Our inspection crews work on embankments, in culverts and around substations where nobody should walk.
We want an all-terrain tracked robotic crawler, driven by radio, to carry instruments and cameras there.

1. Volume: 40 machines a year. Works cost should be about €15,000 each, with no more than €2,000 spent in total on tooling for this product.
2. It carries 50 kg on top. We will make payload frames to suit your fixing points.
3. It passes a 900 mm doorway. Length is at most 1.2 m, height at most 700 mm with the cameras at any angle, and mass at most 125 kg without payload.
4. Standing loaded, it has 50 mm clear between the tracks.
5. Loaded, it drives at 0.9 m/s on the level, climbs 25° and turns on the spot.
6. It works 1.5 hours on a charge, a quarter of that climbing, and is charged with the body closed.
7. Loaded, it cushions payload and cameras against 10 mm stones.
8. It carries a thermal camera, a colour camera and a lamp, 300 g together. They look 80° to each side, 80° up and 40° down. The operator must see the ground half a metre ahead of the tracks.
9. A stop button on the machine, or loss of radio, stops it and holds it loaded on the 25° slope.
10. It works in rain and mud, from −10 to 40 °C.
11. A dead machine can be freed with hand tools and towed out. Track tension is set in the field with the body closed.
12. The maker is a small sheet-metal and machining shop. It cannot pay for moulds or dies at this volume, and one fitter builds each machine.

The designer's answer:

I size everything for the heaviest machine allowed: 125 kg plus 50 kg, or 1,717 N. Climbing 25° takes 1,717 × sin 25° = 726 N. I add a tenth of the load on the ground for rolling, 156 N, which makes 881 N. On a drive wheel of 19 teeth at 45 mm pitch (136 mm pitch radius) that is 60 N m a side. Turning on the spot, with friction of 0.7 and 487 mm of track on the ground, adds about 31 N m. So each side needs 60 N m steadily and 91 N m briefly.

**Two drives in a 500 mm hull**

The doorway sets the width. A 500 mm hull with 114 mm tracks at 642 mm centres comes to 800 mm over the idler axles. The obvious drive is a motor in line with each sprocket. A 750 W motor with brake and encoder is 227 mm long, so two take 454 of the 488 mm between the walls and leave 34 mm for both gearboxes. A worm gearbox turns each motor lengthwise instead, and it is a cheap catalogue part.

A 48 V, 2,200 rpm motor gives 3.25 N m × 30 × 0.8 = 78 N m at 73 rpm, or 1.05 m/s. The driver limits the peak to 150 N m, and the gearbox allows 170. The price is heat: each motor draws 912 W and about 600 W reaches the sprocket, so the pair loses some 620 W in a closed hull. A fan beside each motor carries the heat to the walls, and the controller cuts the current when a motor or the battery gets hot.

The track's pull hangs outside the hull. With the 6207 bearing mostly outside the wall, its overhang is 66 mm; wholly inside it would be 86. The C45 shaft ends in a keyed 25 mm journal that floats in the gearbox. At 150 N m, with the keyway's depth taken off the diameter, it sees 82 MPa. The gearbox's bolts are 80 mm apart, so the same torque pulls 1.9 kN on a pair of them. An 8 mm doubler, welded to the floor and to a cross beam, takes that both ways; the stress in the 3 mm floor round it has still to be calculated.

One thick toothed drum per side would be a lot of milling. I stack plates on a turned hub instead. A 20 mm acetal wheel drives the track's centre lugs. A laser-cut guide disc and a toothed outer disc stand 44 mm apart round the 38 mm lugs. Acetal creeps under a bolt head, so aluminium sleeves carry the clamping and the torque: 150 N m on four sleeves at 45 mm radius is 830 N each. With the four bolts out, the stack idles on its hub. That frees a dead machine, whose brakes stay on.

**A hull that holds the running gear**

All wheels hang on the side plates, so these are 6 mm, welded to a 3 mm tub bent from one sheet. In aluminium, tub, sides and lid weigh about 17 kg. In steel of two-thirds the thickness they would weigh about 32, which takes my rough tally of 112 kg for the whole machine past 125 kg. Both need only laser, press brake and welding, so aluminium wins.

The lid is 3 mm sheet on a frame of 25 × 25 × 2 tube. With 500 N on the middle of one 388 mm rib, the stress is about 41 MPa. Payload frames use longer screws in the lid's six M6 holes, straight into 10 mm rails.

**Soft in front, rigid behind**

Rigid wheels would be cheapest, but every stone would reach the cameras. I give each side three leading arms on acetal bushes, each with a coil-over damper. The wheel can rise 17.5 mm and drop 5.5 mm, and the damper's stroke is the stop. If the whole loaded machine rocks on one station at its stop, the damper carries 1,717 × 80/78 = 1.76 kN, 65 mm outside the wall. That is 114 N m, so an 8 mm backing plate spreads it inside. The wall's own stress there needs a sum before release.

The rear wheels shape the track and stay unsprung. The idler's axle slides 22 mm in a slot, drawn by a jack screw at the tail and clamped by its outer nut, so the hull stays shut.

There are 24 wheels in four forms. Casting tools would break the €2,000 limit, so they are turned from 6061 and hollowed. Arms and rear brackets are S355, laser-cut or turned, then welded.

**Seeing over the nose**

With the head straight on the lid, the tilt axis would be about 90 mm above it, and a view 40° down would strike the lid. A 123 mm column lifts the axis to 550 mm, and the same view meets the ground about 0.4 m ahead of the tracks. A metal column would screen the aerials that stand inside it, so the column is printed in nylon, and the yoke and cradle with it. Two waterproof servos, rated at 1.2 N m, turn the head; 0.3 kg at 50 mm needs 0.15 N m. The pan servo's own bearings carry the yoke, which is simple but limits knocks. Their permitted load must be compared with the head's shaking, and a bearing ring added under the yoke if they fall short.

**Power, wiring and building**

At 1.05 m/s and 66 % efficiency, with 43 W for the electrics, level driving (172 N) takes about 315 W and climbing (881 N) about 1,440 W. A quarter climbing averages 600 W, so a 48 V, 30 Ah pack (1,440 Wh) lasts about 2.4 hours on paper. The stop button's closed contact feeds the contactor and both brakes, and the control board cuts the same feeds when the radio is lost. Each brake holds 4 × 30 = 120 N m at the sprocket, against 49 needed.

Cables run along the walls, clear of the battery's way out. The head's leads rise in a slack bow through the column, and those of the cameras and lamp loop through the hollow tilt pin. The head's plug hangs on a loop under the lid, so the lid lifts before it is unplugged.

The hull is welded, drilled for the gearboxes and coated. Then come pins, arms, rear brackets and idler axles, then shafts and gearboxes, each shimmed while it hangs on its shaft. The tracks go on sideways with the idlers slack, before the outer wheels and toothed discs. Electronics, battery and lid follow. Tracks, drives, dampers, bearings, seals, servos, cameras and power units are bought.

**Against the brief**

- Cost: not costed; quotes and hours must be added up against €15,000, and the welding jigs against €2,000. Flat plates, turned wheels, printed head parts and catalogue drives serve it, and no piece that we make needs a mould or die. One fitter: the heaviest part lowered into the hull is the 9 kg battery; working alone on the through-screws is to be tried on the first machine.
- Payload, 50 kg: met at rest, with 41 MPa in a rib against about 65 at yield beside its welds; shaking over rough ground is to be tested. Changing a frame disturbs the lid's screws and seal. Frames need fixing points of their own, unless the buyer, still to be asked, agrees to reseal the lid each time.
- Size: met. 800 mm wide, 1,088 long with the idlers fully back, about 614 high as the lamp swings up.
- Mass: to be weighed. My design figure is 100 kg; a rough tally comes nearer 112.
- Clearance: met. 61 mm under the rear brackets. The nose bolts have 71 mm empty and about 66 loaded.
- Speed: met, 1.05 m/s. Slope and turning: torque is met, 78 N m against 60, with peaks for turning. Grip and long climbs are to be tested, since heat will cut the current. First the hull's heat balance must be worked out for 22 minutes' climbing at 40 °C; if it fails, the motors need a metal path to the side plates.
- Run time: to be tested. Charging is through a socket in the tail: met.
- Stones: met at the sprung stations, where over 10 mm of rise remains under load; missed at the rigid rear wheels, and at the drive wheels, where the track runs less than 8 mm off the ground. Before release a fourth sprung station on each side, one pitch behind the third, must replace the lower rear wheels, with the upper wheels moved clear of its damper, and the drive axles must rise until the loaded track clears 10 mm under them. Still to be worked out are the upper wheels' place and size, a run that fits the track's 53 links, the slack idler's room beside the fourth arm, and how far the springs sink once they carry everything, which sets the axles' height.
- Camera angles: met, ±90°, 90° up and 45° down. Ground view: met, about 0.4 m.
- Stop and hold: brake torque is met; the tracks' grip on the slope is to be tested.
- Rain, mud and temperature: to be tested. Flanges have O-rings, screws through the hull have bonded seals or sealing nuts, and the lid has a foam gasket.
- Towing: met, with four bolts a side and two eyes at each end. On a slope the last bolt lets the machine run away, so a taut line from uphill must hold it before any bolt comes out. With eyes at the tail alone, one that died climbing would have them downhill. Towing up 25° takes 881 N; one eye has 30 × 6 = 180 mm² beside its hole and sees 5 MPa, where the sheet, softened by the hull's weld close by, yields at about 80. Tensioning with the hull shut: met.

The model still has the rigid lower rear wheels and the low drive axles, and it lacks the fourth sprung stations.

design.py (build123d, millimetres) builds the pieces and their assembly, and ends with product, the parts list, where each made piece names the folder of its shop programs. Its other words: bodies: what moves as one, the first standing still; joins: how the copies of a body hold; joints: a tree, each at 0 in the pose drawn; stops: copies that meet at the end of a range; loops: pins that close a linkage; couples: gears, screws, belts and cables; rolls: how it runs on the floor; springs: their two ends; cables: drawn only; order: each copy with the way it comes from, and how far; show: about six seconds of the product at work; along: threaded on before the wire is fixed; carries: the load of its use; yearly: how many are made in a year; spec: the ratings, loads, sizes and flows of such a product; drives: what moves each axis; tools: tool points with their payload. Part 1 of 4:

FILE: design.py
"""All-terrain tracked crawler: welded aluminium hull, two rubber tracks, six sprung wheel stations, pan and tilt camera mast.
x runs to the robot's left, y from the nose to the tail, z up from the floor."""
from functools import cache
from math import acos, atan2, cos, degrees, dist, hypot, pi, radians, sin, sqrt, tan

from build123d import *


# ---------------------------------------------------------------- hull
HULL_W, HULL_L = 500, 964
FLOOR_Z, CHIN_Z, BROW_Z, TOP_Z = 85, 135, 253, 332
CHIN_Y, BROW_Y = 22, 72  # the tail repeats the nose's three facets
SIDE_T, TUB_T, BEND_R = 6, 3, 3
LIP, RAIL_W, RAIL_T = 22, 22, 10  # ledge under the lid
RAIL_PLAY = 1  # between each end of a rail and the tub's lip
LID_T = 3
EDGE_BREAK = 0.3  # chamfer round both faces of the lid and the side plates
GASKET_T, GASKET_GAP, GASKET_W, GASKET_LOBE, LID_SPACER_D = 3, 2, 10, 22, 12  # six spacers stop the lid with the foam squeezed by a third
LID_SCREW_X, LID_SCREW_PITCH = 236, 371  # longer screws in these six M6 holes hold a payload's frame
TOW_EYE, TOW_HOLE = (972, 115, 26), 22  # y, z and radius of the lug on each side plate's tail; the nose repeats it
BEAM, BEAM_WALL, FRAME_PLAY = 25, 2, 3  # floor beams and the lid's frame
DRIVE_BEAM, DRIVE_BEAM_Y = (60, 40, 3), 174  # takes the gearboxes' torque into the side plates
WALL_X, MID_Y = HULL_W / 2, HULL_L / 2
INNER_X, DECK_Z = WALL_X - SIDE_T, FLOOR_Z + TUB_T
LID_Z = TOP_Z + GASKET_GAP
LID_TOP = LID_Z + LID_T
NOSE = [(BROW_Y, TOP_Z), (0, BROW_Z), (0, CHIN_Z), (CHIN_Y, FLOOR_Z)]
HULL_OUTLINE = NOSE + [(HULL_L - y, z) for y, z in NOSE[::-1]]
TUB_LINE = [(BROW_Y + LIP, TOP_Z), *HULL_OUTLINE, (HULL_L - BROW_Y - LIP, TOP_Z)]
LID_SCREW_YS = [MID_Y + k * LID_SCREW_PITCH for k in (-1, 0, 1)]
SIDES = (-1, 1)  # right, left
LID_SCREWS = [(s * LID_SCREW_X, y) for s in SIDES for y in LID_SCREW_YS]
FRAME_X, FRAME_YS = INNER_X - RAIL_W - FRAME_PLAY - BEAM / 2, [MID_Y + k * LID_SCREW_PITCH / 3 for k in (-3, -1, 1, 3)]

# ---------------------------------------------------------------- threads and standard parts
PITCH = {2: 0.4, 3: 0.5, 4: 0.7, 5: 0.8, 6: 1, 8: 1.25, 10: 1.5, 12: 1.75, 20: 2.5, 24: 3}
CLEAR = {2: 2.4, 3: 3.4, 4: 4.5, 5: 5.5, 6: 6.6, 8: 9, 10: 11, 12: 12.5}
RELIEF = {12: (9.4, 3), 20: (16.4, 4), 24: (19.6, 5)}  # thread reliefs: diameter, width
CAP_HEAD = {2: (3.8, 1.5), 3: (5.5, 2.5), 4: (7, 3), 5: (8.5, 4), 6: (10, 5), 8: (13, 6)}  # ISO 4762: head, key
HEX_HEAD = {8: (13, 5.3), 10: (16, 6.4)}  # ISO 4017: flats, height
LOCKNUT = {3: (5.5, 2.4, 4), 4: (7, 3.2, 5), 6: (10, 5.2, 7), 8: (13, 6.8, 9.2), 12: (18, 10.8, 14.4), 20: (30, 18, 24), 24: (36, 21.5, 28.7)}
WASHER = {8: (8.4, 16, 1.6), 20: (21, 37, 3)}  # ISO 7089
SEAL_WASHER, SEAL_WASHER_T = {4: (4.9, 8.6), 6: (6.7, 14), 8: (8.7, 16)}, 1  # steel with a bonded rubber lip, under the heads of screws that pass through the hull
O_CORD, O_DEPTH = 2, 1.5  # an O-ring lies in a step at the rim of each flange that covers a hole, squeezed by a quarter
HOUSING_O, PIVOT_O, SHOCK_O, IDLER_O = 114, 72, 40, 82
WIDE_WASHER, HUB_WASHER, STRAP_WASHER = (11, 34, 3), (17.5, 56, 5), (6.4, 17, 3)  # DIN 440 M10 and M16, DIN 7349 M6
T_HEAD, DOWEL = (8, 18, 5.5), (5, 12)  # DIN 261 M8; ISO 2338
SEAL_NUT, NUT_SEAL, NUT_SQUEEZE = (16, 10), (12.5, 2), 0.4  # sealing nut M8: flats, height; the recess in its face, and how far the rubber in it stands proud
B6005, B6204, B6205, B6207, B6801 = (25, 47, 12), (20, 47, 14), (25, 52, 15), (35, 72, 17), (12, 21, 5)
CIRCLIP = {47: (49.5, 1.75, 1.85), 72: (75, 2.5, 2.65)}  # DIN 472: groove diameter, ring, groove width
SHAFT_CLIP = {12: (11.5, 1, 1.1), 35: (33, 1.5, 1.6)}  # DIN 471, likewise
SEAL = (42, 55, 7)
KEY_W, KEY_H, KEY_L, KEY_DEPTH, KEY_ROOM = 8, 7, 56, 4, 3.3  # DIN 6885 A; depth of the keyway in the shaft and in the hub
PILOT_D, TAPPING_CLEAR = 2.2, 3.2  # for 2.9 mm tapping screws in nylon
EDGE, CENTRE_D, RELIEF_UNDER = 0.5, 4, 3  # lead-in chamfer; centre hole; how far a thread's relief runs under a bearing
SHAFT_TAP, AXLE_TAP, EYE_TAP = 20, 20, 17  # depths of blind threads
SLIP, GRIP, TIGHT = 0.02, 0.08, 0.01  # a stationary bearing ring slides onto its seat; interference of a press fit in plastics, and in steel
WHEEL_FIT, HUB_FIT = 0.025, 0.04  # a P7 seat in an aluminium wheel, which keeps its grip to 65 C; play of the sprocket's hub on its shaft
STANDOFF_D, SUNK_D = {3: 4.2, 5: 7.1}, 18  # standoffs; countersink for ISO 10642 M8
STUD_L, STUD_FOOT_D, STUD_FOOT = 15, 9, 0.8  # ISO 13918 weld studs and the collar of their weld; the floor needs no holes for them

# ---------------------------------------------------------------- track and sprocket
TRACK_X, TRACK_W, TRACK_PITCH, TRACK_LINKS = 321, 114, 45, 53
BELT_T, CORD, TREAD_H = 8, 7, 13  # the cords lie 7 from the inner face
TREAD_BASE, TREAD_TOP, TREAD_SHOULDER = 25, 17, 6
NOTCH_PITCH, NOTCH_TOP, NOTCH_ROOT, NOTCH_H = 28, 12, 7, 5
RIB_PITCH, RIB_W, RIB_H = 4.5, 2.6, 1
LUG_BASE, LUG_TOP, LUG_H, LUG_W = 26, 15, 18, 38
WHISKER_D, WHISKER_H, DIMPLE_D, DIMPLE_H, TREAD_CROWN = 2, 11, 4, 0.8, 1.5
FLEX_PITCH, FLEX_W, FLEX_H = 3.5, 1.4, 0.5  # three fine grooves across the inner face between the lugs
TRACK_H = BELT_T + TREAD_H
DRIVE_Y, DRIVE_Z, TEETH = 83, 158, 19
SPROCKET_R = TEETH * TRACK_PITCH / (2 * pi) - CORD
TOOTH_H, TOOTH_ROOT, TOOTH_TIP = 20, 16, 9
SPROCKET_T, GUIDE_T, DRIVE_WHEEL_T, DRIVE_SPACER_T = 15, 4, 20, 12
TOOTH_FILLET, MILLED_FILLET = 2.5, 4.5
RECESS_D, RECESS_H, RING_D, RING_W, RING_H = 115, 4, 94, 2, 0.5
SPROCKET_POCKET = (124, 200, 10)  # in its back: inner and outer diameter, depth
HUB_D, HUB_T, HUB_BOSS_D, HUB_PLAY, HUB_PCD, HUB_BOLT_L, HUB_BOLT_THREAD = 116, 18, 50, 0.3, 90, 80, 26  # a socket fits between each bolt's head and the recess's wall
DRIVE_SLEEVE_D, DRIVE_RELIEF = 20, (HUB_D + 10, 0.5)  # the drive wheel is relieved under the outer spacer, so that its four sleeves stand proud: diameter, depth
HUB_WINDOW_D, HUB_WINDOW_PCD, SCALLOP_R = 24, 82, 24
LUG_WAY = DRIVE_WHEEL_T + 2 * DRIVE_SPACER_T  # between guide disc and sprocket, which keep the lugs to 3 each way
SPROCKET_X, GUIDE_X = TRACK_X + LUG_WAY / 2, TRACK_X - LUG_WAY / 2 - GUIDE_T
RECESS_X, HUB_X = SPROCKET_X + SPROCKET_T - RECESS_H, GUIDE_X - HUB_T
WASHER_ROOM = 1.5  # under the hub washer, so that it seats on the hub however thick the five plates come
HUB_END, HUB_SEAT = RECESS_X - HUB_WASHER[2], (HUB_WASHER[1] + 1, HUB_WASHER[2] + WASHER_ROOM)
SHAFT_D, HUB_BORE, CAP_D, CAP_T, CAP_GAP, CAP_FLUTES, FLUTE_R, FLUTE_DEPTH = 25, 30, 34, 6, 0.5, 8, 6, 2.5

# ---------------------------------------------------------------- drive
GEAR_X, GEAR_HOLES, GEAR_FOOT, GEAR_FOOT_T, GEAR_HUB_L, GEAR_BOLT_L = 146, 80, 60, 8, 92, 35
WORM_Z, GEAR_FLANGE_Y, RATIO = 50, 80, 30
MOTOR_D, MOTOR_L, MOTOR_FLANGE, MOTOR_FLANGE_T, MOTOR_PCD, MOTOR_SPIGOT, MOTOR_SHAFT = 100, 175, 110, 10, 130, 70, 14
MOTOR_BOX_AT, MOTOR_BOX_H = 140, 20
BRAKE_D, BRAKE_L, BRAKE_PCD, ENCODER_D, ENCODER_L, ENCODER_PCD = 84, 36, 72, 46, 16, 36
HOUSING_D, HOUSING_T, HOUSING_PCD, HOUSING_BODY, HOUSING_IN, HOUSING_LIP = 120, 6, 100, 82, 10, 2
SHAFT_SHOULDER = WALL_X + 14  # the bearing stands outside the wall, close to the track
BEARING_X, SEAL_X = SHAFT_SHOULDER - B6207[2], SHAFT_SHOULDER + 1 + SEAL[2]  # their inner and outer faces
HOUSING_OUT = SEAL_X + HOUSING_LIP - WALL_X
SHAFT_START, SHAFT_STEP, SEAT_X, SHAFT_END = GEAR_X - GEAR_HUB_L / 2, GEAR_X + GEAR_HUB_L / 2 + 8, BEARING_X - 5, HUB_END - CAP_GAP
KEYS = [(GEAR_X, SHAFT_D / 2 - KEY_DEPTH), ((HUB_X + SHAFT_END) / 2, HUB_BORE / 2 - KEY_DEPTH)]  # the middle of each key, and its seat from the axis
SHIM_T, SEAT_W, SEAT_L = 2, 130, 112
SEAT_T = DRIVE_Z - GEAR_FOOT - DECK_Z - SHIM_T
SEAT_TAIL = DRIVE_BEAM_Y - DRIVE_BEAM[0] / 2 - DRIVE_Y - SEAT_L / 2  # the seat runs on behind the shim to the drive beam, as a land for their weld
GEAR_FEET = [(i * GEAR_HOLES / 2, j * GEAR_HOLES / 2) for i in (-1, 1) for j in (-1, 1)]
GEAR_BOLTS = [(s * GEAR_X + x, DRIVE_Y + y) for s in SIDES for x, y in GEAR_FEET]
MOTOR_Y, MOTOR_Z = DRIVE_Y + GEAR_FLANGE_Y, DRIVE_Z + WORM_Z
FAN, FAN_T, FAN_BORE, FAN_PITCH, FAN_X, FAN_Y, FAN_Z = 80, 25, 76, 71.5, 72, 262, 190  # a fan beside each motor drives its heat to the hull's walls
FAN_BRACKET_W, FAN_BRACKET_T, FAN_FOOT, FAN_STUD = 92, 3, 50, (38, 28)
FAN_HOLES = [(i * FAN_PITCH / 2, j * FAN_PITCH / 2) for i in (-1, 1) for j in (-1, 1)]
FAN_STUDS = [(s * (FAN_X - FAN_STUD[0]), FAN_Y + j * FAN_STUD[1]) for s in SIDES for j in (-1, 1)]

# ---------------------------------------------------------------- suspension
STATION_PITCH, PIVOT_Y, PIVOT_Z = 152, 351, 146
ROAD_R, ROAD_W, ROAD_GAP, ROAD_SHOULDER, ROAD_RIM, ROAD_BOSS_D = 56, 26, 50, 6, 22, 80
RIM_T, NAVE_WALL, WHEEL_WEB = 7, 5, 4  # every wheel is hollowed from the side of the lugs
AXLE = (-65, TRACK_H + ROAD_R - PIVOT_Z)  # from the pivot
ARM_X, ARM_T, ARM_HEAD_R, ARM_FOOT_R, ARM_EAR_R = 327, 8, 27, 20, 11
TUBE_D, TUBE_SPIGOT_D, TUBE_SPIGOT_L = 42, 39, 4
PIVOT_D, PIVOT_FLANGE_D, PIVOT_FLANGE_T, PIVOT_PCD, PIVOT_PILOT_D = 25, 78, 6, 60, 20
PIVOT_PLAY, WASHER_LAND = 0.3, 1.5  # pressing a bush in takes up GRIP of the play; the land centres the washer
PIVOT_BORE = (12, 70)  # the pin is drilled from inside the hull
BUSH_D, BUSH_L, BUSH_FLANGE_D, BUSH_FLANGE_T, END_PLAY = 30, 20, 36, 2, 0.6
TUBE_X = WALL_X + PIVOT_FLANGE_T + BUSH_FLANGE_T + END_PLAY / 2
PIVOT_END = ARM_X + TUBE_SPIGOT_L + BUSH_FLANGE_T + END_PLAY / 2
AXLE_D, AXLE_COLLAR_D, AXLE_COLLAR_START, SHOULDER_D = 28, 32, -6, 41
AXLE_SHOULDER = ROAD_GAP / 2 + ROAD_SHOULDER  # from the track's middle
SHOCK_X, SHOCK_TOP, SHOCK_L, SHOCK_LEAN = 315, (-101, 80), 110, 14
SHOCK_EYE = (SHOCK_TOP[0] + SHOCK_L * sin(radians(SHOCK_LEAN)), SHOCK_TOP[1] - SHOCK_L * cos(radians(SHOCK_LEAN)))
EYE_D, EYE_BORE, EYE_W, EYE_PLAY, SLEEVE_BORE = 18, 12, 12, 0.2, 8.2
DAMPER_D, DAMPER_ROD, BUMP, DROOP = 24, 10, 19, 7
SPRING_WIRE, SPRING_D, SPRING_COILS, SPRING_FREE, SPRING_L, SPRING_SEAT = 5, 48, 4, 66, 58, 29  # 19.5 N/mm: the robot's weight takes up a quarter of the stroke
SHOCK_PIN_D, SHOCK_FLANGE_D, SHOCK_FLANGE_T = 32, 45, 8
SHOCK_STUD_L, BACKING_D, BACKING_T, DOWEL_R, DOWEL_IN, DOWEL_HOLE = 32, 80, 8, 12, 7, 9
EYE_IN, EYE_OUT = SHOCK_X - EYE_W / 2 - EYE_PLAY, SHOCK_X + EYE_W / 2 + EYE_PLAY
PIVOT_YS = [PIVOT_Y + k * STATION_PITCH for k in range(3)]
STATIONS = [(s, y) for s in SIDES for y in PIVOT_YS]
SHOCK_PINS = [(s, y + SHOCK_TOP[0], PIVOT_Z + SHOCK_TOP[1]) for s, y in STATIONS]

# ---------------------------------------------------------------- rear wheels: y, z, radius
UPPER, LOWER, IDLER = (729, 250, 62), (773, TRACK_H + 75, 75), (908, 196, 80)
PAIR_L, IDLER_L, IDLER_SINK, IDLER_BOSS_D, PAIR_RIM, PAIR_GAP = 90, 100, 2, 102, 42, 46  # each is a pair of wheels, with the lugs between them
NAVE_PLAY = 0.6  # between the naves of a pair, which meet in the middle
REAR_SHOULDER, IDLER_SHOULDER = PAIR_L / 2 - B6204[2], IDLER_L / 2 - IDLER_SINK - B6205[2]  # from the track's middle
BRACKET_T, BRACKET_R, BRACKET_HOLES, BRACKET_WINDOW = 12, 35, ((42, 118), 22), 36  # bracket behind the two fixed wheels
REAR_STUB_D, REAR_COLLAR_D, COLLAR_T = 28, 36, 6
IDLER_COLLAR_D, IDLER_CONE_D, IDLER_GROOVE = 88, 42, (28.2, 8, 2.7)  # the collar covers the slot over the whole travel; its O-ring's groove: diameter, place, width
SLACK, TAKE_UP = 10, 12  # travel of the idler in its slot: 18 of slack in the track, and 22 of take-up
IDLER_NUT_AT = TRACK_X + IDLER_L / 2 - IDLER_SINK - WALL_X  # from the hull's side
NECK_D, NECK_FLATS, SLOT_PLAY, IDLER_HEAD_D, IDLER_STUB_D = 34, 25.1, 0.4, 46, 24
JACK_X, JACK_L, JACK_PLAY, JACK_WALL = INNER_X - 22, 70, 0.1, 12  # the jack's nut turns clear of the corner weld
TRACK_WHEELS = [(DRIVE_Y, DRIVE_Z, SPROCKET_R), (PIVOT_Y + AXLE[0], PIVOT_Z + AXLE[1], ROAD_R), LOWER, IDLER, UPPER]

# ---------------------------------------------------------------- camera mast
MAST_Y, MAST_D, MAST_H, MAST_WALL, MAST_FLANGE, MAST_FOOT_T, MAST_TOP_T, MAST_BLEND = 214, 76, 123, 4, 82, 7, 4, 10
MAST_HOLES, INSERT_D, INSERT_L, DRAIN = 56, 5, 6, (6, 2)
MAST_TOP = LID_TOP + MAST_H
MAST_SCREWS = [(i * MAST_HOLES / 2, j * MAST_HOLES / 2) for i in (-1, 1) for j in (-1, 1)]
SERVO_W, SERVO_L, SERVO_BELOW, SERVO_TAB, SERVO_OFFSET, HORN_TOP, HORN_D, HORN_T, HORN_PCD = 20, 40, 28, 2.5, 10, 14, 19.5, 3, 14
SERVO_HOLES = [(x, SERVO_OFFSET + y) for x in (-5, 5) for y in (-24, 24)]  # standard servo, 48 x 10
PAN_Y, YOKE_Z = MAST_Y - SERVO_OFFSET, MAST_TOP + HORN_TOP
YOKE_W, YOKE_L, YOKE_T, TILT_H, CHEEK_R, SERVO_CHEEK_H, SERVO_PAD = 128, 88, 7, 76, 20, 91, 3.5
OVAL_H, OVAL = 14, (26, 9)
WAY_X, WAY, ARC_R, ARC_W, ARC_SWEEP = 22, (30, 12), 23.5, 15, 210  # cable ways in the pedestal's top and the yoke's floor
LEAD_D, MICRO_PLUG = 6, (5.5, 3.5, 3)  # a braided sleeve holds the three leads of cameras and lamp; their plugs pass the tilt pin one by one
ANTENNAS = [(0, MAST_Y + y) for y in (-26, 26)]  # upright on the lid, inside the nylon column
SOCKET_H, SOCKET_TAIL, PLUG_L = 12, (14, 24), 34
SEAM = (0.8, 0.4)  # down the middle of the yoke's cheek
TILT_Z, TILT = YOKE_Z + TILT_H, 10
TILT_SERVO_X = YOKE_W / 2 + SERVO_PAD + SERVO_TAB
CRADLE_HALF, HORN_X = 54, TILT_SERVO_X - HORN_TOP
CRADLE_L, CRADLE_T, CRADLE_FLOOR, CRADLE_FLOOR_T, CRADLE_R = 72, 5, -36, 4, 15
TILT_PIN_D, TILT_PIN_HEAD, TILT_PIN_HEAD_T, TILT_PIN_BOSS, TILT_PIN_BORE = 19, 23, 4, (15, 3), 8.5
TILT_PIN_TIP = 2.5
THERMAL_X, THERMAL, THERMAL_Y, THERMAL_LENS, THERMAL_PLUG_Z = -16, (44, 46, 44), 7, (34, 16), -8
THERMAL_SCREWS = [(THERMAL_X, THERMAL_Y + y) for y in (-14, 14)]
CAMERA_X, CAMERA_Y, CAMERA_Z, CAMERA = 33, -27, -17, (20, 16, 20)
MOUNT_X0, MOUNT_X1, MOUNT_Y0, MOUNT_Y1, MOUNT_H, MOUNT_FOOT = 12, 46, -35, -8, 27, 5
MOUNT_SCREWS = [(17, -26), (CAMERA_X, -13)]
LAMP_X, LAMP_Z, LAMP_D, LAMP_HEAD_D, LAMP_FRONT, LAMP_NECK, LAMP_REAR = 31, 14, 24, 32, -57, -20, 45
CLAMP_Y, CLAMP_W, CLAMP_WALL, CLAMP_EAR_X, CLAMP_EAR_H, CLAMP_SLIT = 24, 14, 3.5, 12, 10, 1.5
CLAMP_BLOCK, CLAMP_FRONT = 29, -13
CLAMP_SCREWS = [(LAMP_X + x, CLAMP_Y) for x in (-6, 6)]

# ---------------------------------------------------------------- electrics
BATTERY, BATTERY_Y, PAD_W, PAD_T, PAD_GAP = (300, 180, 130), 545, 40, 10, 7
BATTERY_TOP = DECK_Z + PAD_GAP + BATTERY[2]
BEAM_YS = [BATTERY_Y + k * (BATTERY[1] / 2 + BEAM / 2 + 6) for k in (-1, 1)]
STRAP_T, STRAP_W, STRAP_X, STRAP_STUD_X, STRAP_END, STRAP_HOLE = 3, 30, BATTERY[0] / 2 + 3, 172, 186, STUD_FOOT_D + 2
STRAP_YS = [BATTERY_Y - 55, BATTERY_Y + 55]
STRAP_STUDS = [(s * STRAP_STUD_X, y) for y in STRAP_YS for s in SIDES]
PLATE, PLATE_Y, PLATE_POST, POST_TAP = (400, 180, 6), 770, 20, 10
PLATE_Z = DECK_Z + PLATE_POST
PLATE_TOP = PLATE_Z + PLATE[2]
PLATE_POSTS = [(x, PLATE_Y + y) for x in (-190, 190) for y in (-80, 80)]
DRIVER_AT, FUSE_AT, FEED_FUSE_AT, CONTACTOR_AT, CONVERTER_AT = (-45, 735), (-155, 740), (-120, 740), (-121, 820), (-12, 822)
RECEIVER_AT, VIDEO_AT, BOARD_AT, SERVO_FUSE_AT, SERVO_SUPPLY_AT = (75, 835), (145, 835), (105, 745), (-186, 760), (186, 765)
DRIVER_HOLES = [(x, y) for x in (-50, 50) for y in (-40, 40)]
FUSE_HOLES, CONTACTOR_HOLES, CONVERTER_HOLES, RADIO_HOLES = [(0, -38), (0, 38)], [(-34, 0), (34, 0)], [(-42, 0), (42, 0)], [(-26, 0), (26, 0)]
UNIT_FOOT = 4
UNITS = [(DRIVER_AT, DRIVER_HOLES), (FUSE_AT, FUSE_HOLES), (FEED_FUSE_AT, FUSE_HOLES), (CONTACTOR_AT, CONTACTOR_HOLES), (CONVERTER_AT, CONVERTER_HOLES), (RECEIVER_AT, RADIO_HOLES), (VIDEO_AT, RADIO_HOLES),
         (SERVO_FUSE_AT, FUSE_HOLES), (SERVO_SUPPLY_AT, FUSE_HOLES)]
PLATE_WINDOW = (110, 60)  # lets the air under the control board
UNIT_SCREWS = [(x + u, y + v) for (x, y), holes in UNITS for u, v in holes]
BOARD, BOARD_POST, BOARD_CORNER, BOARD_HOLE = (130, 90, 1.6), 16, 3, 3.2
BOARD_HOLES = [(x, y) for x in (-60, 0, 60) for y in (-40, 40)]
BOARD_POSTS = [(BOARD_AT[0] + x, BOARD_AT[1] + y) for x, y in BOARD_HOLES]
BOARD_Z = PLATE_Z + BOARD_POST
BOARD_PLUGS = {"supply": (-46, 38), "stop": (-30, 38), "contactor": (-14, 38), "receiver": (18, 38), "video": (44, 38), "driver": (-46, -38),
               "brake right": (-29, -38), "brake left": (-14, -38), "encoder right": (18, -38), "encoder left": (42, -38), "head": (58, 0),
               "battery": (4, 24), "fan right": (19, 24), "fan left": (32, 24), "heat right": (14, 8), "heat left": (27, 8)}
TIE_YS, TIE_Z, TIE_R, TIE_MOUNT = (470, 630), 285, 12, (20, 20, 3)  # the cables to the nose run along the walls, clear of the battery's way out
TIE_X = INNER_X - TIE_MOUNT[2] - TIE_R
PANEL_Z = 215
ISOLATOR_X, CHARGE_X, VENT_X = -145, -40, 20
ISOLATOR_D, CHARGE_D, VENT_D, ANTENNA_D, SOCKET_D, STOP_D, PANEL_PLAY = 40, 20, 12, 6.35, 20, 22, 0.3
STOP_X, STOP_DOWN, MUSHROOM_D, STOP_TRAVEL = 90, 48, 60, 5
TAIL_SLOPE = degrees(atan2(TOP_Z - BROW_Z, BROW_Y))
STOP_AT = (STOP_X, HULL_L - BROW_Y + STOP_DOWN * cos(radians(TAIL_SLOPE)), TOP_Z - STOP_DOWN * sin(radians(TAIL_SLOPE)))
TAIL_HOLES = [(ISOLATOR_X, ISOLATOR_D), (CHARGE_X, CHARGE_D), (VENT_X, VENT_D)]

UP = (Align.CENTER, Align.CENTER, Align.MIN)
DOWN = (Align.CENTER, Align.CENTER, Align.MAX)


# ================================================================ sketch helpers
def steps(start, *rows, inside=False):
    """(radius, z) points of a stepped shaft or bore. Each row: diameter, z where it ends, and the chamfers at its two ends."""
    points, way = [], 1 if inside else -1
    for d, end, *edges in rows:
        a, b = edges or (0, 0)
        points += [(d / 2 + way * a, start), (d / 2, start + a)] if a else [(d / 2, start)]
        points += [(d / 2, end - b), (d / 2 + way * b, end)] if b else [(d / 2, end)]
        start = end
    return points


def half(outer, inner=None):
    """Half section of a round piece in the XZ plane, from its outer and inner points, both with rising z."""
    points = outer + (inner or [(0, outer[0][1]), (0, outer[-1][1])])[::-1]
    points = [p for p, q in zip(points, points[1:] + points[:1]) if dist(p, q) > 1e-6]
    with BuildSketch(Plane.XZ) as section:
        Polygon(*points, align=None)
    return section.sketch


def tapped(m, mouth, depth, way):
    """Half section of a blind tapped hole on the z axis, with its tap drill and drill point."""
    core, floor = m - PITCH[m], depth + 3 * PITCH[m]
    return half([(r, mouth + way * z) for r, z in [(m / 2, 0), (m / 2, depth), (core / 2, depth), (core / 2, floor), (0, floor + 0.3 * core)]])


def centre(mouth, way):
    """Half section of a centre hole."""
    return half([(CENTRE_D / 2, mouth), (0, mouth + way * CENTRE_D / 2 / tan(radians(30)))])


def tangents(circles):
    """For each circle (x, y, r), listed anticlockwise, the angles at which a band round them all arrives and leaves."""
    leaves = [atan2(b[1] - a[1], b[0] - a[0]) - acos((a[2] - b[2]) / dist(a[:2], b[:2])) for a, b in zip(circles, circles[1:] + circles[:1])]
    return [(leaves[k - 1], leaves[k - 1] + (leave - leaves[k - 1]) % (2 * pi)) for k, leave in enumerate(leaves)]


def polar(circle, angle, grow=0):
    return (circle[0] + (circle[2] + grow) * cos(angle), circle[1] + (circle[2] + grow) * sin(angle))


def band(circles, grow=0):
    """The area inside a band drawn tight round circles."""
    arcs = [[polar(c, t, grow) for t in (a, (a + b) / 2, b)] for c, (a, b) in zip(circles, tangents(circles))]
    with BuildSketch() as area:
        with BuildLine():
            for arc, following in zip(arcs, arcs[1:] + arcs[:1]):
                ThreePointArc(*arc)
                Line(arc[-1], following[0])
        make_face()
    return area.sketch


def bent(line, thickness, plane, side):
    """Section of a strip that is bent along line, on one side of it."""
    with BuildSketch(plane) as section:
        with BuildLine():
            FilletPolyline(*line, radius=BEND_R + thickness)
            offset(amount=thickness, side=side)
        make_face()
    return section.sketch


def ring(count, pcd, start=0):
    return [(pcd / 2 * cos(radians(start + 360 * k / count)), pcd / 2 * sin(radians(start + 360 * k / count))) for k in range(count)]


def toothed(first, root_radius, hole):
    """Sprocket outline with its first tooth at that angle, and its bore and bolt holes."""
    root = SPROCKET_R - TOOTH_H
    with BuildSketch() as outline:
        Circle(root)
        with PolarLocations(0, TEETH, start_angle=first):
            Polygon((root - 1, -TOOTH_ROOT / 2), (SPROCKET_R, -TOOTH_TIP / 2), (SPROCKET_R, TOOTH_TIP / 2), (root - 1, TOOTH_ROOT / 2), align=None)
        fillet([v for v in outline.vertices() if abs(hypot(v.X, v.Y) - root) < 0.01 and abs(v.Y) > 0.01], root_radius)
        fillet([v for v in outline.vertices() if hypot(v.X, v.Y) > SPROCKET_R], 1.5)
        Circle((HUB_BOSS_D + HUB_PLAY) / 2, mode=Mode.SUBTRACT)
        with Locations(*ring(4, HUB_PCD, 45)):
            Circle(hole / 2, mode=Mode.SUBTRACT)
    return outline.sketch


def pocket(inner, outer, depth, start=0):
    """Half section of a ring-shaped pocket."""
    return half(steps(start, (outer, start + depth)), steps(start, (inner, start + depth)))


def rims(plate):
    """The edges round both faces of a flat plate."""
    return [edge for face in plate.faces().filter_by(Plane.XY) for edge in face.outer_wire().edges()]


def bracket_holes():
    """Screw holes of the rear bracket, from the upper wheel's axle."""
    way = atan2(LOWER[1] - UPPER[1], LOWER[0] - UPPER[0])
    return [(a * cos(way) - b * sin(way), a * sin(way) + b * cos(way)) for a in BRACKET_HOLES[0] for b in (-BRACKET_HOLES[1], BRACKET_HOLES[1])]


HOUSING_SCREWS = [(DRIVE_Y + y, DRIVE_Z + z) for y, z in ring(4, HOUSING_PCD, 45)]
PIVOT_SCREWS = [(pivot + y, PIVOT_Z + z) for pivot in PIVOT_YS for y, z in ring(3, PIVOT_PCD, 90)]
BRACKET_SCREWS = [(UPPER[0] + y, UPPER[1] + z) for y, z in bracket_holes()]


# ================================================================ hull
def make_hull_tub():
    """Nose, floor and tail, bent from one sheet."""
    with BuildPart() as tub:
        extrude(bent(TUB_LINE, TUB_T, Plane.YZ, Side.LEFT), amount=INNER_X, both=True)
        with BuildSketch(Plane.XY.offset(FLOOR_Z)):
            with Locations(*GEAR_BOLTS):
                Circle(CLEAR[8] / 2)
        extrude(amount=TUB_T, mode=Mode.SUBTRACT)
        with BuildSketch(Plane.XZ.offset(-HULL_L)):
            for x, d in TAIL_HOLES:
                with Locations((x, PANEL_Z)):
                    Circle((d + PANEL_PLAY) / 2)
            with Locations(*[(s * JACK_X, IDLER[1]) for s in SIDES]):
                Circle(CLEAR[8] / 2)
        extrude(amount=TUB_T, mode=Mode.SUBTRACT)
        with BuildSketch(Plane(STOP_PLACE)):  # IEC 60947-5-1 panel hole, 22.3
            Circle((STOP_D + PANEL_PLAY) / 2)
        extrude(amount=-TUB_T, mode=Mode.SUBTRACT)
    return tub.part


def make_side_plate():
    with BuildSketch() as slot:  # takes the flats of the idler's axle
        SlotCenterToCenter(TAKE_UP + SLACK, NECK_D + SLOT_PLAY)
        Rectangle(HULL_L, NECK_FLATS + SLOT_PLAY, mode=Mode.INTERSECT)
    with BuildPart() as plate:
        with BuildSketch() as outline:
            Polygon(*HULL_OUTLINE, align=None)
            fillet(outline.vertices(), BEND_R + TUB_T)
            for eye, root in ((TOW_EYE[0], HULL_L - 2 * TOW_EYE[2]), (HULL_L - TOW_EYE[0], 2 * TOW_EYE[2])):  # tail and nose
                add(band([(eye, *TOW_EYE[1:]), (root, *TOW_EYE[1:])]))
                with Locations((eye, TOW_EYE[1])):
                    Circle(TOW_HOLE / 2, mode=Mode.SUBTRACT)
            with Locations((DRIVE_Y, DRIVE_Z)):
                Circle((HOUSING_BODY + 0.3) / 2, mode=Mode.SUBTRACT)
            with Locations(*[(y, PIVOT_Z) for y in PIVOT_YS]):
                Circle((PIVOT_PILOT_D + 0.3) / 2, mode=Mode.SUBTRACT)
            with Locations(*[(y + SHOCK_TOP[0], PIVOT_Z + SHOCK_TOP[1]) for y in PIVOT_YS]):
                Circle(CLEAR[12] / 2, mode=Mode.SUBTRACT)
                with Locations((DOWEL_R, 0)):
                    Circle((DOWEL[0] + 0.5) / 2, mode=Mode.SUBTRACT)
            with Locations(*HOUSING_SCREWS, *PIVOT_SCREWS, *BRACKET_SCREWS):
                Circle(CLEAR[8] / 2, mode=Mode.SUBTRACT)
            with Locations((IDLER[0] + (TAKE_UP - SLACK) / 2, IDLER[1])):
                add(slot.sketch, mode=Mode.SUBTRACT)
        extrude(amount=SIDE_T)
        chamfer(rims(plate), EDGE_BREAK)
    return plate.part


def make_lid_rail():
    with BuildPart() as rail:
        with BuildSketch():
            Rectangle(RAIL_W, HULL_L - 2 * (BROW_Y + LIP + RAIL_PLAY))
            with Locations(*[(LID_SCREW_X - INNER_X + RAIL_W / 2, y - MID_Y) for y in LID_SCREW_YS]):  # tapped M6
                Circle(3, mode=Mode.SUBTRACT)
        extrude(amount=RAIL_T)
    return rail.part


def box_tube(width, height, wall, length):
    with BuildPart() as beam:
        with BuildSketch(Plane.YZ):
            RectangleRounded(width, height, 2 * wall)
            RectangleRounded(width - 2 * wall, height - 2 * wall, wall, mode=Mode.SUBTRACT)
        extrude(amount=length / 2, both=True)
    return beam.part


def make_floor_beam():
    return box_tube(BEAM, BEAM, BEAM_WALL, 2 * INNER_X)


def make_drive_beam():
    return box_tube(*DRIVE_BEAM, 2 * INNER_X)


def make_lid_beam():
    """With the ribs it carries the payload and keeps the lid down on its gasket between the screws"""
    return box_tube(BEAM, BEAM, BEAM_WALL, 2 * LID_SCREW_PITCH + BEAM)


def make_lid_rib():
    return box_tube(BEAM, BEAM, BEAM_WALL, 2 * FRAME_X - BEAM)


def make_lid():
    with BuildPart() as lid:
        with BuildSketch():
            with Locations((0, MID_Y)):
                RectangleRounded(HULL_W, HULL_L - 2 * BROW_Y, 2)
            with Locations(*LID_SCREWS):
                Circle(CLEAR[6] / 2, mode=Mode.SUBTRACT)
            with Locations((0, MAST_Y)):
                Circle((SOCKET_D + PANEL_PLAY) / 2, mode=Mode.SUBTRACT)
                with Locations(*MAST_SCREWS):
                    Circle(CLEAR[4] / 2, mode=Mode.SUBTRACT)
            with Locations(*ANTENNAS):
                Circle((ANTENNA_D + PANEL_PLAY) / 2, mode=Mode.SUBTRACT)
        extrude(amount=LID_T)
        chamfer(rims(lid), EDGE_BREAK)
    return lid.part


def make_lid_gasket():
    length = HULL_L - 2 * BROW_Y - 4
    with BuildPart() as gasket:
        with BuildSketch():
            with Locations((0, MID_Y)):
                RectangleRounded(HULL_W - 2, length, 2)
                RectangleRounded(HULL_W - 2 - 2 * GASKET_W, length - 2 * GASKET_W, 2, mode=Mode.SUBTRACT)
            with Locations(*LID_SCREWS):
                Circle(GASKET_LOBE / 2)
                Circle(LID_SPACER_D / 2, mode=Mode.SUBTRACT)
        extrude(amount=GASKET_T)
    return gasket.part


# ================================================================ drive
def make_sprocket():
    """Its teeth stand half a pitch from the drive wheel's, each beside a lug: they keep the track from running off outward, and carry its outer half."""
    with BuildPart() as sprocket:
        extrude(toothed(0, TOOTH_FILLET, CLEAR[10]), amount=SPROCKET_T)
        revolve(pocket(*SPROCKET_POCKET), mode=Mode.SUBTRACT)
        with Locations((0, 0, SPROCKET_T)):  # the hub washer lies flush in the recess
            Cylinder(HUB_SEAT[0] / 2, RECESS_H + HUB_SEAT[1], align=DOWN, mode=Mode.SUBTRACT)
        with BuildSketch(Plane.XY.offset(SPROCKET_T)):
            Circle(RECESS_D / 2)
        extrude(amount=-RECESS_H, mode=Mode.SUBTRACT)
        with BuildSketch(Plane.XY.offset(SPROCKET_T - RECESS_H)):
            Circle((RING_D + RING_W) / 2)
            Circle((RING_D - RING_W) / 2, mode=Mode.SUBTRACT)
        extrude(amount=-RING_H, mode=Mode.SUBTRACT)
    return sprocket.part


def make_drive_wheel():
    """Meshes with the track's lugs between the sprocket and the guide disc"""
    with BuildPart() as wheel:
        extrude(toothed(180, MILLED_FILLET, DRIVE_SLEEVE_D), amount=DRIVE_WHEEL_T)
        with Locations((0, 0, DRIVE_WHEEL_T)):
            Cylinder(DRIVE_RELIEF[0] / 2, DRIVE_RELIEF[1], align=DOWN, mode=Mode.SUBTRACT)
    return wheel.part


def make_drive_sleeve():
    """Pressed into the drive wheel round each bolt: it takes the wheel's torque, and the bolt clamps metal only"""
    return spacer(DRIVE_SLEEVE_D + GRIP, CLEAR[10], DRIVE_WHEEL_T)


def make_guide_disc():
    with BuildPart() as disc:
        with BuildSketch():
            Circle(SPROCKET_R)
            Circle((HUB_BOSS_D + HUB_PLAY) / 2, mode=Mode.SUBTRACT)
            with Locations(*ring(4, HUB_PCD, 45)):
                Circle(CLEAR[10] / 2, mode=Mode.SUBTRACT)
        extrude(amount=GUIDE_T)
    return disc.part


def make_drive_spacer():
    """Two of them clamp the drive wheel's sleeves between guide disc and sprocket"""
    with BuildPart() as plate:
        with BuildSketch() as outline:
            Circle(HUB_D / 2 + 4)
            with PolarLocations(HUB_D / 2 + 4, 4):
                Circle(SCALLOP_R, mode=Mode.SUBTRACT)
            fillet(outline.vertices(), 4)
            Circle((HUB_BOSS_D + HUB_PLAY) / 2, mode=Mode.SUBTRACT)
            with Locations(*ring(4, HUB_PCD, 45)):
                Circle(CLEAR[10] / 2, mode=Mode.SUBTRACT)
        extrude(amount=DRIVE_SPACER_T)
    return plate.part


def make_sprocket_hub():
    """The four bolts draw all the plates against its flange. With them taken out the plates idle on its boss, behind the hub washer, and a dead robot can be towed"""
    length = HUB_END - HUB_X
    with BuildPart() as hub:
        revolve(half(steps(0, (HUB_D, HUB_T, EDGE, EDGE), (HUB_BOSS_D, length, 0, EDGE)), steps(0, (HUB_BORE, length, EDGE, EDGE), inside=True)))
        with BuildSketch():
            with Locations(*ring(4, HUB_PCD, 45)):  # tapped M10
                Circle(5)
            with Locations(*ring(4, HUB_WINDOW_PCD)):
                Circle(HUB_WINDOW_D / 2)
            Rectangle(HUB_BORE / 2 + KEY_ROOM, KEY_W, align=(Align.MIN, Align.CENTER))
        extrude(amount=length, mode=Mode.SUBTRACT)
    return hub.part


def make_drive_shaft():
    """z is the distance from the hull's middle. Only the 6207 locates it lengthwise; its end floats in the gearbox"""
    groove, _, width = SHAFT_CLIP[B6207[0]]
    seat = B6207[0] + TIGHT
    with BuildPart() as shaft:
        revolve(half(steps(SHAFT_START, (SHAFT_D - SLIP, SHAFT_STEP, 1, 0)) + [(HUB_BORE / 2, SEAT_X - 6), (HUB_BORE / 2, SEAT_X)]
                     + steps(SEAT_X, (seat, BEARING_X - width, EDGE, 0), (groove, BEARING_X), (seat, SHAFT_SHOULDER), (SEAL[0], HUB_X, 0, 1.5), (HUB_BORE - HUB_FIT, SHAFT_END, 0, 1))))
        revolve(centre(SHAFT_START, 1), mode=Mode.SUBTRACT)
        revolve(tapped(8, SHAFT_END, SHAFT_TAP, -1), mode=Mode.SUBTRACT)
        for z, floor in KEYS:
            with BuildSketch(Plane.YZ.offset(floor)):
                with Locations((0, z)):
                    SlotOverall(KEY_L, KEY_W, rotation=90)
            extrude(amount=KEY_H, mode=Mode.SUBTRACT)
    return shaft.part


def make_shaft_cap():
    with BuildPart() as cap:
        with BuildSketch():
            Circle(CAP_D / 2)
            with PolarLocations(CAP_D / 2 + FLUTE_R - FLUTE_DEPTH, CAP_FLUTES):
                Circle(FLUTE_R, mode=Mode.SUBTRACT)
        extrude(amount=CAP_T)
        with Locations((0, 0, CAP_T)):
            CounterSinkHole(CLEAR[8] / 2, SUNK_D / 2, counter_sink_angle=90)
    return cap.part


def make_bearing_housing():
    """z = 0 is the hull's side. The seal and then the shaft with its bearing go in from the inner end; the lip at the outer end keeps stones off the seal"""
    shoulder, clip, (groove, _, width) = SHAFT_SHOULDER - WALL_X, BEARING_X - WALL_X, CIRCLIP[B6207[1]]
    bore = B6207[1] + SLIP
    with BuildPart() as housing:
        revolve(half(steps(-HOUSING_IN, (HOUSING_BODY, 0, 1, 0), (HOUSING_O, O_DEPTH), (HOUSING_D, HOUSING_T, 0, EDGE), (HOUSING_BODY, shoulder + 3)) + [(SEAL[1] / 2 + 5, HOUSING_OUT)],
                     steps(-HOUSING_IN, (bore, clip - width, EDGE, 0), (groove, clip), (bore, shoulder), (SEAL[1], SEAL_X - WALL_X, EDGE, 0), (SEAL[0] + 2, HOUSING_OUT), inside=True)))
        with Locations(*ring(4, HOUSING_PCD, 45)):
            Hole(CLEAR[8] / 2)
    return housing.part


def spacer(d, bore, length):
    with BuildPart() as tube:
        revolve(half(steps(0, (d, length, 0.3, 0.3)), steps(0, (bore, length))))
    return tube.part


def gearbox_pad(thickness, tail=0):
    with BuildPart() as seat:
        with BuildSketch():
            with Locations((0, tail / 2)):
                RectangleRounded(SEAT_W, SEAT_L + tail, 8)
            RectangleRounded(56, 56, 8, mode=Mode.SUBTRACT)
            with Locations(*GEAR_FEET):
                Circle(CLEAR[8] / 2, mode=Mode.SUBTRACT)
        extrude(amount=thickness)
    return seat.part


def make_drive_seat():
    """A doubler, welded all round to the floor and along its rear edge to the drive beam: it takes the gearbox's torque both ways"""
    return gearbox_pad(SEAT_T, SEAT_TAIL)


def make_drive_shim():
    """The gearbox is first slid onto its shaft; then the gap under its foot is gauged, and a shim of that thickness goes in"""
    return gearbox_pad(SHIM_T)


def make_fan_bracket():
    """The origin is under the fan's face, on the floor; x points to the motor"""
    top = FAN_Z - DECK_Z + FAN_BRACKET_W / 2
    with BuildPart() as bracket:
        extrude(bent([(-FAN_FOOT, 0), (FAN_BRACKET_T, 0), (FAN_BRACKET_T, top)], FAN_BRACKET_T, Plane.XZ, Side.LEFT), amount=FAN_BRACKET_W / 2, both=True)
        with BuildSketch(Plane.YZ):
            with Locations((0, FAN_Z - DECK_Z)):
                Circle(FAN_BORE / 2)
                with Locations(*FAN_HOLES):
                    Circle(CLEAR[4] / 2)
        extrude(amount=FAN_BRACKET_T, mode=Mode.SUBTRACT)
        with Locations(*[(-FAN_STUD[0], j * FAN_STUD[1]) for j in (-1, 1)]):
            Cylinder(STRAP_HOLE / 2, FAN_BRACKET_T, align=UP, mode=Mode.SUBTRACT)
    return bracket.part


# ================================================================ suspension
def thread_end(m, shoulder, end):
    """Rows for steps(): a relief, then a thread that ends in a chamfer."""
    return (RELIEF[m][0], shoulder + RELIEF[m][1]), (m, end, 0, 0.7 * PITCH[m])


def thread_start(m):
    """Rows for steps(): a thread that starts with a chamfer and ends in a relief at z = 0."""
    return (m, -RELIEF[m][1], 0.7 * PITCH[m], 0), (RELIEF[m][0], 0)


def make_pivot_pin():
    """z = 0 is the hull's side."""
    shoulder = PIVOT_END - WALL_X
    end = shoulder + WASHER[20][2] + LOCKNUT[20][2]
    with BuildPart() as pin:
        revolve(half(steps(-SIDE_T, (PIVOT_PILOT_D, 0, EDGE, 0), (PIVOT_O, O_DEPTH), (PIVOT_FLANGE_D, PIVOT_FLANGE_T, EDGE, EDGE), (PIVOT_D - PIVOT_PLAY, shoulder, 0, 0.3),
                           (20, shoulder + WASHER_LAND), *thread_end(20, shoulder + WASHER_LAND, end))))
        revolve(centre(end, -1), mode=Mode.SUBTRACT)
        revolve(half(steps(-SIDE_T, (PIVOT_BORE[0], PIVOT_BORE[1] - SIDE_T)) + [(0, PIVOT_BORE[1] - SIDE_T + 0.3 * PIVOT_BORE[0])]), mode=Mode.SUBTRACT)
        with Locations(*ring(3, PIVOT_PCD)):
            Hole(CLEAR[8] / 2)
    return pin.part


def make_arm_plate():
    """The origin is the pivot."""
    head, foot, ear = (0, 0, ARM_HEAD_R), (*AXLE, ARM_FOOT_R), (*SHOCK_EYE, ARM_EAR_R)
    with BuildPart() as plate:
        with BuildSketch() as outline:
            add(band([head, foot]))
            add(band([(*AXLE, ARM_FOOT_R - 1), ear]))
            fillet(outline.vertices().sort_by_distance((SHOCK_EYE[0] + ARM_EAR_R, SHOCK_EYE[1] - ARM_EAR_R / 2, 0))[0], 4)
            Circle((TUBE_SPIGOT_D + 0.2) / 2, mode=Mode.SUBTRACT)
            with Locations(AXLE):
                Circle((AXLE_D + 0.2) / 2, mode=Mode.SUBTRACT)
            with Locations(SHOCK_EYE):  # tapped M8
                Circle(4, mode=Mode.SUBTRACT)
        extrude(amount=ARM_T)
    return plate.part


def make_arm_tube():
    length = ARM_X - TUBE_X
    with BuildPart() as tube:
        revolve(half(steps(0, (TUBE_D, length, EDGE, 0), (TUBE_SPIGOT_D, length + TUBE_SPIGOT_L, 0, EDGE)), steps(0, (BUSH_D, length + TUBE_SPIGOT_L, EDGE, EDGE), inside=True)))
    return tube.part


def make_pivot_bush():
    """z = 0 is the flange's underside"""
    with BuildPart() as bush:
        revolve(half(steps(-BUSH_L, (BUSH_D + GRIP, 0, EDGE, 0), (BUSH_FLANGE_D, BUSH_FLANGE_T)), steps(-BUSH_L, (PIVOT_D, BUSH_FLANGE_T, EDGE, 0), inside=True)))
    return bush.part


def make_road_axle():
    """z = 0 is the track's middle"""
    end, seat = AXLE_SHOULDER + B6204[2] - 0.3, B6204[0] - SLIP
    with BuildPart() as axle:
        revolve(half(steps(-end, (seat, -AXLE_SHOULDER, EDGE, 0), (AXLE_D, AXLE_COLLAR_START), (AXLE_COLLAR_D, ARM_X - TRACK_X, EDGE, 0), (AXLE_D, AXLE_SHOULDER, 0, EDGE), (seat, end, 0, EDGE))))
        revolve(tapped(10, -end, AXLE_TAP, 1), mode=Mode.SUBTRACT)
        revolve(tapped(10, end, AXLE_TAP, -1), mode=Mode.SUBTRACT)
    return axle.part


def wheel_pocket(radius, bearing, rim):
    """Inner and outer diameter and depth of the pocket in a wheel."""
    return bearing[1] + 2 * NAVE_WALL, 2 * (radius - RIM_T), rim - WHEEL_WEB


def make_road_wheel():
    """z = 0 is the face toward the arm."""
    (groove, _, width), clip, seat = CIRCLIP[B6204[1]], ROAD_SHOULDER + B6204[2], B6204[1] - WHEEL_FIT
    rim = steps(0, (2 * ROAD_R, ROAD_RIM, 1.5, 1.5))
    with BuildPart() as wheel:
        revolve(half(rim + [(ROAD_BOSS_D / 2 + 1, ROAD_W - 2), (ROAD_BOSS_D / 2, ROAD_W - 1), (B6204[1] / 2 + 4, ROAD_W)],
                     steps(0, (SHOULDER_D, ROAD_SHOULDER), (seat, clip), (groove, clip + width), (seat, ROAD_W, 0, EDGE), inside=True)))
        revolve(pocket(*wheel_pocket(ROAD_R, B6204, ROAD_RIM)), mode=Mode.SUBTRACT)
    return wheel.part


def make_shock_pin():
    """z = 0 is the hull's side."""
    inner, outer = EYE_IN - WALL_X, EYE_OUT - WALL_X
    with BuildPart() as pin:
        revolve(half(steps(-SHOCK_STUD_L, *thread_start(12), (SHOCK_O, O_DEPTH), (SHOCK_FLANGE_D, SHOCK_FLANGE_T, 0, 1.5), (SHOCK_PIN_D, inner - 6, 0, 1.5), (EYE_D, inner), (EYE_BORE - 0.08, outer, 0, 0.3))))
        revolve(tapped(8, outer, EYE_TAP, -1), mode=Mode.SUBTRACT)
        with Locations((DOWEL_R, 0)):  # a dowel holds the pin while its nut is tightened
            Cylinder((DOWEL[0] - TIGHT) / 2, DOWEL_HOLE, align=UP, mode=Mode.SUBTRACT)
    return pin.part


def make_shock_backing():
    """Spreads the pin's moment over the side plate"""
    with BuildPart() as backing:
        with BuildSketch():
            Circle(BACKING_D / 2)
            Circle(CLEAR[12] / 2, mode=Mode.SUBTRACT)
        extrude(amount=BACKING_T)
    return backing.part


def make_shock_sleeve():
    """Journal of the shock's lower eye, bolted to the arm"""
    with BuildPart() as sleeve:
        revolve(half(steps(0, (EYE_BORE - 0.08, EYE_OUT - EYE_IN, 0.3, 0), (EYE_D, ARM_X - EYE_IN)), steps(0, (SLEEVE_BORE, ARM_X - EYE_IN))))
    return sleeve.part


def make_shock_spring():
    with BuildPart() as spring:
        with BuildSketch():
            Circle(SPRING_D / 2)
            Circle(SPRING_D / 2 - SPRING_WIRE, mode=Mode.SUBTRACT)
        extrude(amount=SPRING_L)
    return spring.part

# ================================================================ rear wheels
def rear_wheel(radius, bearing, shoulder, face):
    """One wheel of a pair; the outer one goes on after the track. face runs from the rim to the nave. z = 0 is the track's middle.
    Its shoulder keeps it on its bearing one way, and the other wheel's nave the other way."""
    bore = bearing[1] - 6
    with BuildPart() as wheel:
        revolve(half(steps(NAVE_PLAY / 2, (bore + 2 * NAVE_WALL, PAIR_GAP / 2, EDGE, 0), (2 * radius, PAIR_RIM, 1.5, 2)) + face,
                     steps(NAVE_PLAY / 2, (bore, shoulder), (bearing[1] - WHEEL_FIT, face[-1][1], 0, EDGE), inside=True)))
        revolve(pocket(*wheel_pocket(radius, bearing, PAIR_RIM - PAIR_GAP / 2), PAIR_GAP / 2), mode=Mode.SUBTRACT)
    return wheel.part


def make_upper_wheel():
    return rear_wheel(UPPER[2], B6204, REAR_SHOULDER, [(30, PAIR_L / 2)])


def make_lower_wheel():
    return rear_wheel(LOWER[2], B6204, REAR_SHOULDER, [(30, PAIR_L / 2)])


def make_idler_wheel():
    return rear_wheel(IDLER[2], B6205, IDLER_SHOULDER, [(IDLER_BOSS_D / 2 + 3, PAIR_L / 2), (IDLER_BOSS_D / 2, IDLER_L / 2 - 2), (30, IDLER_L / 2)])


def make_wheel_spacer():
    return spacer(30, 26, 2 * REAR_SHOULDER)


def make_idler_spacer():
    return spacer(30, 26, 2 * IDLER_SHOULDER)


def make_rear_bracket():
    """The origin is the upper wheel's axle"""
    lower = (LOWER[0] - UPPER[0], LOWER[1] - UPPER[1])
    with BuildPart() as bracket:
        with BuildSketch():
            add(band([(0, 0, BRACKET_R), (*lower, BRACKET_R)]))
            with Locations((0, 0), lower):
                Circle((REAR_STUB_D + 0.2) / 2, mode=Mode.SUBTRACT)
            with Locations((lower[0] / 2, lower[1] / 2)):
                Circle(BRACKET_WINDOW / 2, mode=Mode.SUBTRACT)
            with Locations(*bracket_holes()):  # tapped M8
                Circle(4, mode=Mode.SUBTRACT)
        extrude(amount=BRACKET_T)
    return bracket.part


def make_rear_axle():
    """z = 0 is the bracket's outer face. The inner wheel runs on a 6005, where the axle bends most, and the outer on a 6204."""
    middle = TRACK_X - WALL_X - BRACKET_T
    nut = middle + PAIR_L / 2
    end = nut + LOCKNUT[20][2] + 1
    with BuildPart() as axle:
        revolve(half(steps(1 - BRACKET_T, (REAR_STUB_D, 0, EDGE, 0), (REAR_COLLAR_D, COLLAR_T, 0, EDGE), (32, middle - REAR_SHOULDER - B6005[2]), (B6005[0] - SLIP, middle + REAR_SHOULDER - 1, 0, EDGE),
                           (B6204[0] - SLIP, nut - RELIEF_UNDER), *thread_end(20, nut - RELIEF_UNDER, end))))
        revolve(centre(end, -1), mode=Mode.SUBTRACT)
    return axle.part


def make_idler_axle():
    """z = 0 is the hull's side. It comes from inside, and its flats run in the slot. The nut outside clamps wall, collar and bearings against its head, so the track is set with the lid shut."""
    nut, jack = IDLER_NUT_AT, JACK_X - WALL_X
    end = nut + LOCKNUT[24][2] + 2
    with BuildPart() as axle:
        revolve(half(steps(jack - JACK_WALL, (IDLER_STUB_D, -SIDE_T - COLLAR_T, 1, 0), (IDLER_HEAD_D, -SIDE_T, EDGE, EDGE), (NECK_D, -EDGE, 0, EDGE),
                           (B6205[0] - SLIP, nut - RELIEF_UNDER, 0, EDGE), *thread_end(24, nut - RELIEF_UNDER, end))))
        revolve(centre(end, -1), mode=Mode.SUBTRACT)
        with BuildSketch(Plane.XY.offset(-SIDE_T)):
            Rectangle(IDLER_HEAD_D, IDLER_HEAD_D)
            Rectangle(IDLER_HEAD_D, NECK_FLATS, mode=Mode.SUBTRACT)
        extrude(amount=SIDE_T, mode=Mode.SUBTRACT)
        with Locations((0, 0, jack)):  # tapped M8 for the jack screw
            Cylinder(4, IDLER_HEAD_D, rotation=(0, 90, 0), mode=Mode.SUBTRACT)
    return axle.part


def make_idler_collar():
    """z = 0 is the hull's side; one O-ring seals it on the wall and one on the axle"""
    length, (groove, at, width), bore = TRACK_X - IDLER_L / 2 + IDLER_SINK - WALL_X, IDLER_GROOVE, B6205[0] + 0.1
    with BuildPart() as collar:
        revolve(half(steps(0, (IDLER_O, O_DEPTH), (IDLER_COLLAR_D, COLLAR_T, 0, EDGE), (IDLER_CONE_D, length - 8)) + [(33 / 2, length)],
                     steps(0, (bore, at, EDGE, 0), (groove, at + width), (bore, length), inside=True)))
    return collar.part


# ================================================================ inside the hull
def make_battery_strap():
    with BuildPart() as strap:
        with BuildSketch(Plane.XZ) as section:
            Rectangle(2 * STRAP_END, STRAP_T, align=(Align.CENTER, Align.MIN))
            Rectangle(2 * (STRAP_X + STRAP_T), BATTERY_TOP - DECK_Z + STRAP_T, align=(Align.CENTER, Align.MIN))
            Rectangle(2 * STRAP_X, BATTERY_TOP - DECK_Z, align=(Align.CENTER, Align.MIN), mode=Mode.SUBTRACT)
            corners = section.vertices().group_by(Axis.Y)
            fillet([v for v in corners[1] + corners[2] if abs(v.X) < STRAP_END], BEND_R)
            corners = section.vertices().group_by(Axis.Y)
            fillet([v for v in corners[0] + corners[-1] if abs(v.X) < STRAP_END], BEND_R + STRAP_T)
        extrude(amount=STRAP_W / 2, both=True)
        with Locations(*[(s * STRAP_STUD_X, 0) for s in SIDES]):  # clears the stud's collar
            Hole(STRAP_HOLE / 2)
    return strap.part


def make_battery_pad():
    with BuildPart() as pad:
        with BuildSketch():
            RectangleRounded(BATTERY[0] - 10, PAD_W, 10)
        extrude(amount=PAD_T)
    return pad.part


def make_electronics_plate():
    with BuildPart() as plate:
        with BuildSketch():
            with Locations((0, PLATE_Y)):
                RectangleRounded(*PLATE[:2], 6)
            with Locations(*PLATE_POSTS):
                Circle(CLEAR[5] / 2, mode=Mode.SUBTRACT)
            with Locations(*UNIT_SCREWS):  # tapped M4
                Circle(2, mode=Mode.SUBTRACT)
            with Locations(*BOARD_POSTS):
                Circle(STANDOFF_D[3] / 2, mode=Mode.SUBTRACT)
            with Locations(BOARD_AT):
                RectangleRounded(*PLATE_WINDOW, 8, mode=Mode.SUBTRACT)
        extrude(amount=PLATE[2])
    return plate.part


def make_control_board():
    with BuildPart() as board:
        with BuildSketch():
            RectangleRounded(*BOARD[:2], BOARD_CORNER)
            with Locations(*BOARD_HOLES):
                Circle(BOARD_HOLE / 2, mode=Mode.SUBTRACT)
        extrude(amount=BOARD[2])
    return board.part


# ================================================================ camera mast
def make_pedestal():
    radius, blend = MAST_D / 2, MAST_BLEND
    with BuildPart() as pedestal:
        with BuildSketch(Plane.XZ) as section:
            Polygon((0, 0), (MAST_FLANGE, 0), (MAST_FLANGE, MAST_FOOT_T), (radius, MAST_FOOT_T), (radius, MAST_H - MAST_TOP_T), (MAST_FLANGE, MAST_H - MAST_TOP_T), (MAST_FLANGE, MAST_H), (0, MAST_H), align=None)
            fillet([v for v in section.vertices() if abs(v.X - radius) < 0.01], blend)
        revolve()
        with BuildSketch():
            RectangleRounded(MAST_FLANGE, MAST_FLANGE, 2)
        extrude(amount=MAST_H, mode=Mode.INTERSECT)
        Cylinder(radius - MAST_WALL, MAST_H - 2 * MAST_TOP_T, align=UP, mode=Mode.SUBTRACT)
        with Locations(*MAST_SCREWS):  # for heat-set inserts
            Cylinder(INSERT_D / 2, INSERT_L + 1.5, align=UP, mode=Mode.SUBTRACT)
        Box(DRAIN[0], MAST_FLANGE, DRAIN[1], align=(Align.CENTER, Align.MIN, Align.MIN), mode=Mode.SUBTRACT)  # rain that enters at the top leaves toward the tail
        with BuildSketch(Plane.XY.offset(MAST_H)):
            Rectangle(SERVO_W + 0.6, SERVO_L + 0.6)
            with Locations(*[(x, y - SERVO_OFFSET) for x, y in SERVO_HOLES]):
                Circle(PILOT_D / 2)
            with Locations((-WAY_X, -SERVO_OFFSET)):  # cable way
                SlotOverall(*WAY, rotation=90)
        extrude(amount=-2 * MAST_TOP_T, mode=Mode.SUBTRACT)
    return pedestal.part


def cheek(half_length, low, foot, radius):
    """A cheek that tapers from its foot to a round top about the origin."""
    angle = atan2(foot, half_length) + acos(radius / hypot(foot, half_length))
    top = (radius * cos(angle), radius * sin(angle))
    with BuildSketch() as outline:
        with BuildLine():
            Polyline(top, (half_length, foot), (half_length, low), (-half_length, low), (-half_length, foot), (-top[0], top[1]))
            ThreePointArc(top, (0, radius), (-top[0], top[1]))
        make_face()
    return outline.sketch
